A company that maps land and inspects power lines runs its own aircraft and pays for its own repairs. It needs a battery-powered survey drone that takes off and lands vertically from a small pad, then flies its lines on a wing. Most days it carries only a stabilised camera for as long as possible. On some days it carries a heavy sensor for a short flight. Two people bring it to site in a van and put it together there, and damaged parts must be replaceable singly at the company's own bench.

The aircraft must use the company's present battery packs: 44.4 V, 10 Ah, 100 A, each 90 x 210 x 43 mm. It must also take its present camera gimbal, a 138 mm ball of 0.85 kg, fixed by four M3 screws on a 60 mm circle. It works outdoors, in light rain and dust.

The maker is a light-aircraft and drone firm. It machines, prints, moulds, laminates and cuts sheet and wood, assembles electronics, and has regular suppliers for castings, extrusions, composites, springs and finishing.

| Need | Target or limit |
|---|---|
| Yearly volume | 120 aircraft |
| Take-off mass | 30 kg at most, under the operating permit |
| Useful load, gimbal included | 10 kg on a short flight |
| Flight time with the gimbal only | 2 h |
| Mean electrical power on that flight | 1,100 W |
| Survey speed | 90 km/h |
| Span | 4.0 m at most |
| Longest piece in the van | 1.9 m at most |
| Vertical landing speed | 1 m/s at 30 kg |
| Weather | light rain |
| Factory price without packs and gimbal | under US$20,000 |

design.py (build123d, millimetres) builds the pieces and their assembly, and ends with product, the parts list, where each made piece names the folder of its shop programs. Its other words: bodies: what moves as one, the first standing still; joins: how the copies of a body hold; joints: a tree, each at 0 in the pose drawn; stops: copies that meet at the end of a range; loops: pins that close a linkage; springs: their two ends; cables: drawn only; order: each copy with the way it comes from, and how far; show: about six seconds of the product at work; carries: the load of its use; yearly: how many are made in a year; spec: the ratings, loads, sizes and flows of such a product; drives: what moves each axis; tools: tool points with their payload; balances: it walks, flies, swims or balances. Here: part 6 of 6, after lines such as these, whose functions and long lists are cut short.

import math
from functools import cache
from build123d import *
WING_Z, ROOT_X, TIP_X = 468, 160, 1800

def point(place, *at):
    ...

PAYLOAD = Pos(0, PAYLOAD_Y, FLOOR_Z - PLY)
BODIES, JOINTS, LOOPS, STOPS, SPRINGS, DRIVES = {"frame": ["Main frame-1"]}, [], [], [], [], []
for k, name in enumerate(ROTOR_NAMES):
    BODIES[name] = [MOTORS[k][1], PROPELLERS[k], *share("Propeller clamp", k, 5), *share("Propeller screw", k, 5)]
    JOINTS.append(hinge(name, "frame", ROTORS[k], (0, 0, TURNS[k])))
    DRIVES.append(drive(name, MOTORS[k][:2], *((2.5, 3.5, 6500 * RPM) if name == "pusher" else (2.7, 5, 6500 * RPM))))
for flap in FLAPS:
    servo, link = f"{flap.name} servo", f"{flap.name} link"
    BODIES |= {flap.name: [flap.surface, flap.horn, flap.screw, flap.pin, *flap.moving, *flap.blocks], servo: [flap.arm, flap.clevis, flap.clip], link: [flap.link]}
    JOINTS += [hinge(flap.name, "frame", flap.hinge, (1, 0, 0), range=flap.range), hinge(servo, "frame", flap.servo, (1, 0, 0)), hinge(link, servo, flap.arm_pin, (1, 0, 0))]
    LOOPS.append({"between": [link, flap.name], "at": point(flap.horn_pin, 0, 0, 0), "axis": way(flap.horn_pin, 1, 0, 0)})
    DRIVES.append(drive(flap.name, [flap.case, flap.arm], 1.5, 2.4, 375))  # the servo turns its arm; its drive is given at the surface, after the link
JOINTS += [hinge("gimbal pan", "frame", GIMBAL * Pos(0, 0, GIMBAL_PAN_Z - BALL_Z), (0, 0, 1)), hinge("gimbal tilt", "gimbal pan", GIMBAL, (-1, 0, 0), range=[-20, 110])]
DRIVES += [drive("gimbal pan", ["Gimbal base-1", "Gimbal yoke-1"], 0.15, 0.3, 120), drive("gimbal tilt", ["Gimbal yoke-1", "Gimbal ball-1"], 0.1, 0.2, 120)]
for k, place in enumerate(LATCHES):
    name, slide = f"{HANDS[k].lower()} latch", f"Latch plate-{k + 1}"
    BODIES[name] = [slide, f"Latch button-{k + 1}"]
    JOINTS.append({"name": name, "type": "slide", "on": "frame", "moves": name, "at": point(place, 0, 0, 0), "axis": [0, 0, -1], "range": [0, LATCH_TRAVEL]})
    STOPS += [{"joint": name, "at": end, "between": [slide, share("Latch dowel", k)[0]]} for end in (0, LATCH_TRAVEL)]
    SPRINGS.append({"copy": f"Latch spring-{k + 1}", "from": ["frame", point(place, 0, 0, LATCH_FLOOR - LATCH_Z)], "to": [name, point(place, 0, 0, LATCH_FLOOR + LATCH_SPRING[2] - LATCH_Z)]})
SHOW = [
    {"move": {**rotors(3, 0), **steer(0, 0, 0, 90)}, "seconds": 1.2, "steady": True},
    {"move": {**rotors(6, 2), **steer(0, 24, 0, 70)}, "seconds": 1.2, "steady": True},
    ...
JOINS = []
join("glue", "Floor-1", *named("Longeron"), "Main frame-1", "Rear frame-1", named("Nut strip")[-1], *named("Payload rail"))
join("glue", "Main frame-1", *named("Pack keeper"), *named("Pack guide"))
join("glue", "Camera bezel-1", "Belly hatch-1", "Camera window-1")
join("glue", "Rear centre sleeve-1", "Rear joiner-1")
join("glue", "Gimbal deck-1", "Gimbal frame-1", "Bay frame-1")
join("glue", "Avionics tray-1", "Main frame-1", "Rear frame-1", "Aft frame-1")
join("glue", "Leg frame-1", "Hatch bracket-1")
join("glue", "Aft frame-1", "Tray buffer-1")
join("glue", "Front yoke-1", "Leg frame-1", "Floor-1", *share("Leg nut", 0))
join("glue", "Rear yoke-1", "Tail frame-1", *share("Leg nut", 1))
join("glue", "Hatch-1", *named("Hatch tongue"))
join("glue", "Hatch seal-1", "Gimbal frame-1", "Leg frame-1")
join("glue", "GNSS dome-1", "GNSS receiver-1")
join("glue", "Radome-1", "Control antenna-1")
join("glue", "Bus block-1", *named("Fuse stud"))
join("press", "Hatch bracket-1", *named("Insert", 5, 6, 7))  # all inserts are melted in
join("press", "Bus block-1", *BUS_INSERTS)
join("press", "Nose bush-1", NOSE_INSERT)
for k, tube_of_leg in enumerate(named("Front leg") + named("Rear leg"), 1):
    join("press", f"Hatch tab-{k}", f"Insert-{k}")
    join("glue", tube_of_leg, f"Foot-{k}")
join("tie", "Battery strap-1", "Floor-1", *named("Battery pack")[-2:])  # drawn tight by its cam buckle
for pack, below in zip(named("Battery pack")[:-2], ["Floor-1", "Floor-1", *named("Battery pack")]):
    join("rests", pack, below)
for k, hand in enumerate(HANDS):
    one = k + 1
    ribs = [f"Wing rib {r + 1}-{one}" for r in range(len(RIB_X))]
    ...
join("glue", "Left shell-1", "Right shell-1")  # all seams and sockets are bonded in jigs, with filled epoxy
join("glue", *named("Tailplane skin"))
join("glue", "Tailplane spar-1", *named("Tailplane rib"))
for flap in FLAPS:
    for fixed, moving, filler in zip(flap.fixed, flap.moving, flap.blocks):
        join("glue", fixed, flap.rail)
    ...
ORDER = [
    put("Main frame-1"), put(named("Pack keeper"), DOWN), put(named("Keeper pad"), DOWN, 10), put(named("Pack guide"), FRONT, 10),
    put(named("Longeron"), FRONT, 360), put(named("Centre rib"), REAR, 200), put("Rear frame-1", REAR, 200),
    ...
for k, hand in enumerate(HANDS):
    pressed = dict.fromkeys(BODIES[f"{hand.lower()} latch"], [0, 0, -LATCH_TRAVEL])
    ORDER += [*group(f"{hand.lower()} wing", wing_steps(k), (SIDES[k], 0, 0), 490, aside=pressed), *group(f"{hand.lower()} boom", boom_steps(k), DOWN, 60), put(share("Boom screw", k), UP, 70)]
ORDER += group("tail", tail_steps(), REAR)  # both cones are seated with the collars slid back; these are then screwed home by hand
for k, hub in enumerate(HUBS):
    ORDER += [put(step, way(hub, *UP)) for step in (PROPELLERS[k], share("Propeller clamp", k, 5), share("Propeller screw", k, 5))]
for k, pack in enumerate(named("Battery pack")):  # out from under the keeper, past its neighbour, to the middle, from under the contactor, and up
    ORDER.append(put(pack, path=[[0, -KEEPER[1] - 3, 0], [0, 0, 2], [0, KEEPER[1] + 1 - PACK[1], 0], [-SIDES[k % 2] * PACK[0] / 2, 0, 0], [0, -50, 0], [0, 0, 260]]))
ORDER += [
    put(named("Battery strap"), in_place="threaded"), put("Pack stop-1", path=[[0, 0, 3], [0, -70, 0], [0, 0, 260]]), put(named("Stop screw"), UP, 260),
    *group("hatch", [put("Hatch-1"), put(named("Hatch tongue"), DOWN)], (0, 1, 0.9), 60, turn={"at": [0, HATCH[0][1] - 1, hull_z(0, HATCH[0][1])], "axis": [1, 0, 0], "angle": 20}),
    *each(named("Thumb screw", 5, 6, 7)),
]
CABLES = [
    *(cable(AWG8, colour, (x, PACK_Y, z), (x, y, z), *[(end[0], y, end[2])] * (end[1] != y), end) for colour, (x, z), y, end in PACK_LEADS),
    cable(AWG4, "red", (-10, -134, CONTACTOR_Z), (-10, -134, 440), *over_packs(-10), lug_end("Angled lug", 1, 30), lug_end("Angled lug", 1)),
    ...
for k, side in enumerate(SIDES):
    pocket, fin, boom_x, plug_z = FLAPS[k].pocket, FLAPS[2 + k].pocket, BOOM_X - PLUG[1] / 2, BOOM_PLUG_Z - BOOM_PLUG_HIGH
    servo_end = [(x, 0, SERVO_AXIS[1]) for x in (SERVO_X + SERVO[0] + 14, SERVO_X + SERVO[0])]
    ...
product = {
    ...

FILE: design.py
    "joins": JOINS,
    "joints": JOINTS,
    "stops": STOPS,
    "loops": LOOPS,
    "springs": SPRINGS,
    "drives": DRIVES,
    # Six packs lie in parallel, and any two fly it. A pack weighs 1.76 kg with its leads, and the rest without the gimbal 16.35 kg with its cables, so within 30 kg it lifts 3.1 kg on six packs, 6.6 on four and 10 on two, the gimbal included.
    # The two hours are flown unloaded on six. The tray bears the whole load, but the balance allows 4 kg on it: the rest, or foam blocks, take the place of the packs left out, under the same strap
    "tools": [{"on": "Payload tray-1", "at": point(PAYLOAD, 0, 0, 0), "payload_kg": 10}],
    "carries": [{"on": ["Payload tray-1"], "newtons": 100}, {"on": ["Floor-1"], "newtons": 100}],
    "balances": True,
    # Rails
    #   44.4 V, 125 A in hover and 190 A in transition at 30 kg; the autopilot allows 100 A for each pack aboard. Each pack's own 8 AWG pair: plus by the contactor, minus by the current sensor; 4 AWG to the bus bars
    #   44.4 V, 2 x 5 A, ahead of the contactor: by the fuse box and the key switch to the power board's two inlets; either carries all through its diode, and each converter has a fuse of its own
    #   5 V, 2 x 3 A, from the power board: autopilot, and through it GNSS receiver, compass, control receiver, airspeed sensor, rangefinder and current sensor
    #   7.4 V, 4 x 5 A, from the power board: one for each 3 A servo, by the autopilot's servo outputs
    #   12 V, 3 A, fused, from the power board: gimbal, radio and 1 A for the payload socket, which has a data lead from the autopilot
    #   Each voltage has its own plug on the power board: XT30 for 44.4 V, JST XH for 5 V, JST VH for 7.4 V and a latched Micro-Fit 3.0 for 12 V
    # Loads and inputs
    #   Lift motors, 100 A peak: three 10 AWG phases from a 120 A controller each; 10 AWG from the boom plug; for each pair a 200 A fuse, 6 AWG and 200 A contacts; throttle by the wing's multicore
    #   Cruise motor, 60 A peak: three 10 AWG phases from the stern controller; an 80 A fuse and 10 AWG from the bus bars; throttle lead from the autopilot
    #   The controllers sense the rotors from their windings and brake them electrically. All leads are silicone-covered, and unplug at controllers, servos and avionics
    #   Aileron servos: three-core lead from the root plug. Ruddervator servos: by boom plug, tail contacts, tail tube and fin
    #   Gimbal: supply and data leads end at its base, ahead of its slip ring; its two motors and encoders are wired inside it
    #   Radio and control receiver: a data lead to the autopilot and a coax to an upright dipole each. Pitot probe: total and static hose to the airspeed sensor
    #   Stop: key switch and stop button lie in series in the contactor's enable loop, so either cuts all five controllers without the autopilot; the key also cuts every other rail
    "cables": CABLES,
    "order": ORDER,
    "show": SHOW,
    "spec": {"grams": 24400, "size": [2 * TIP_X, None, None], "volts": 44.4, "watts": 1100, "run_hours": 2},
}
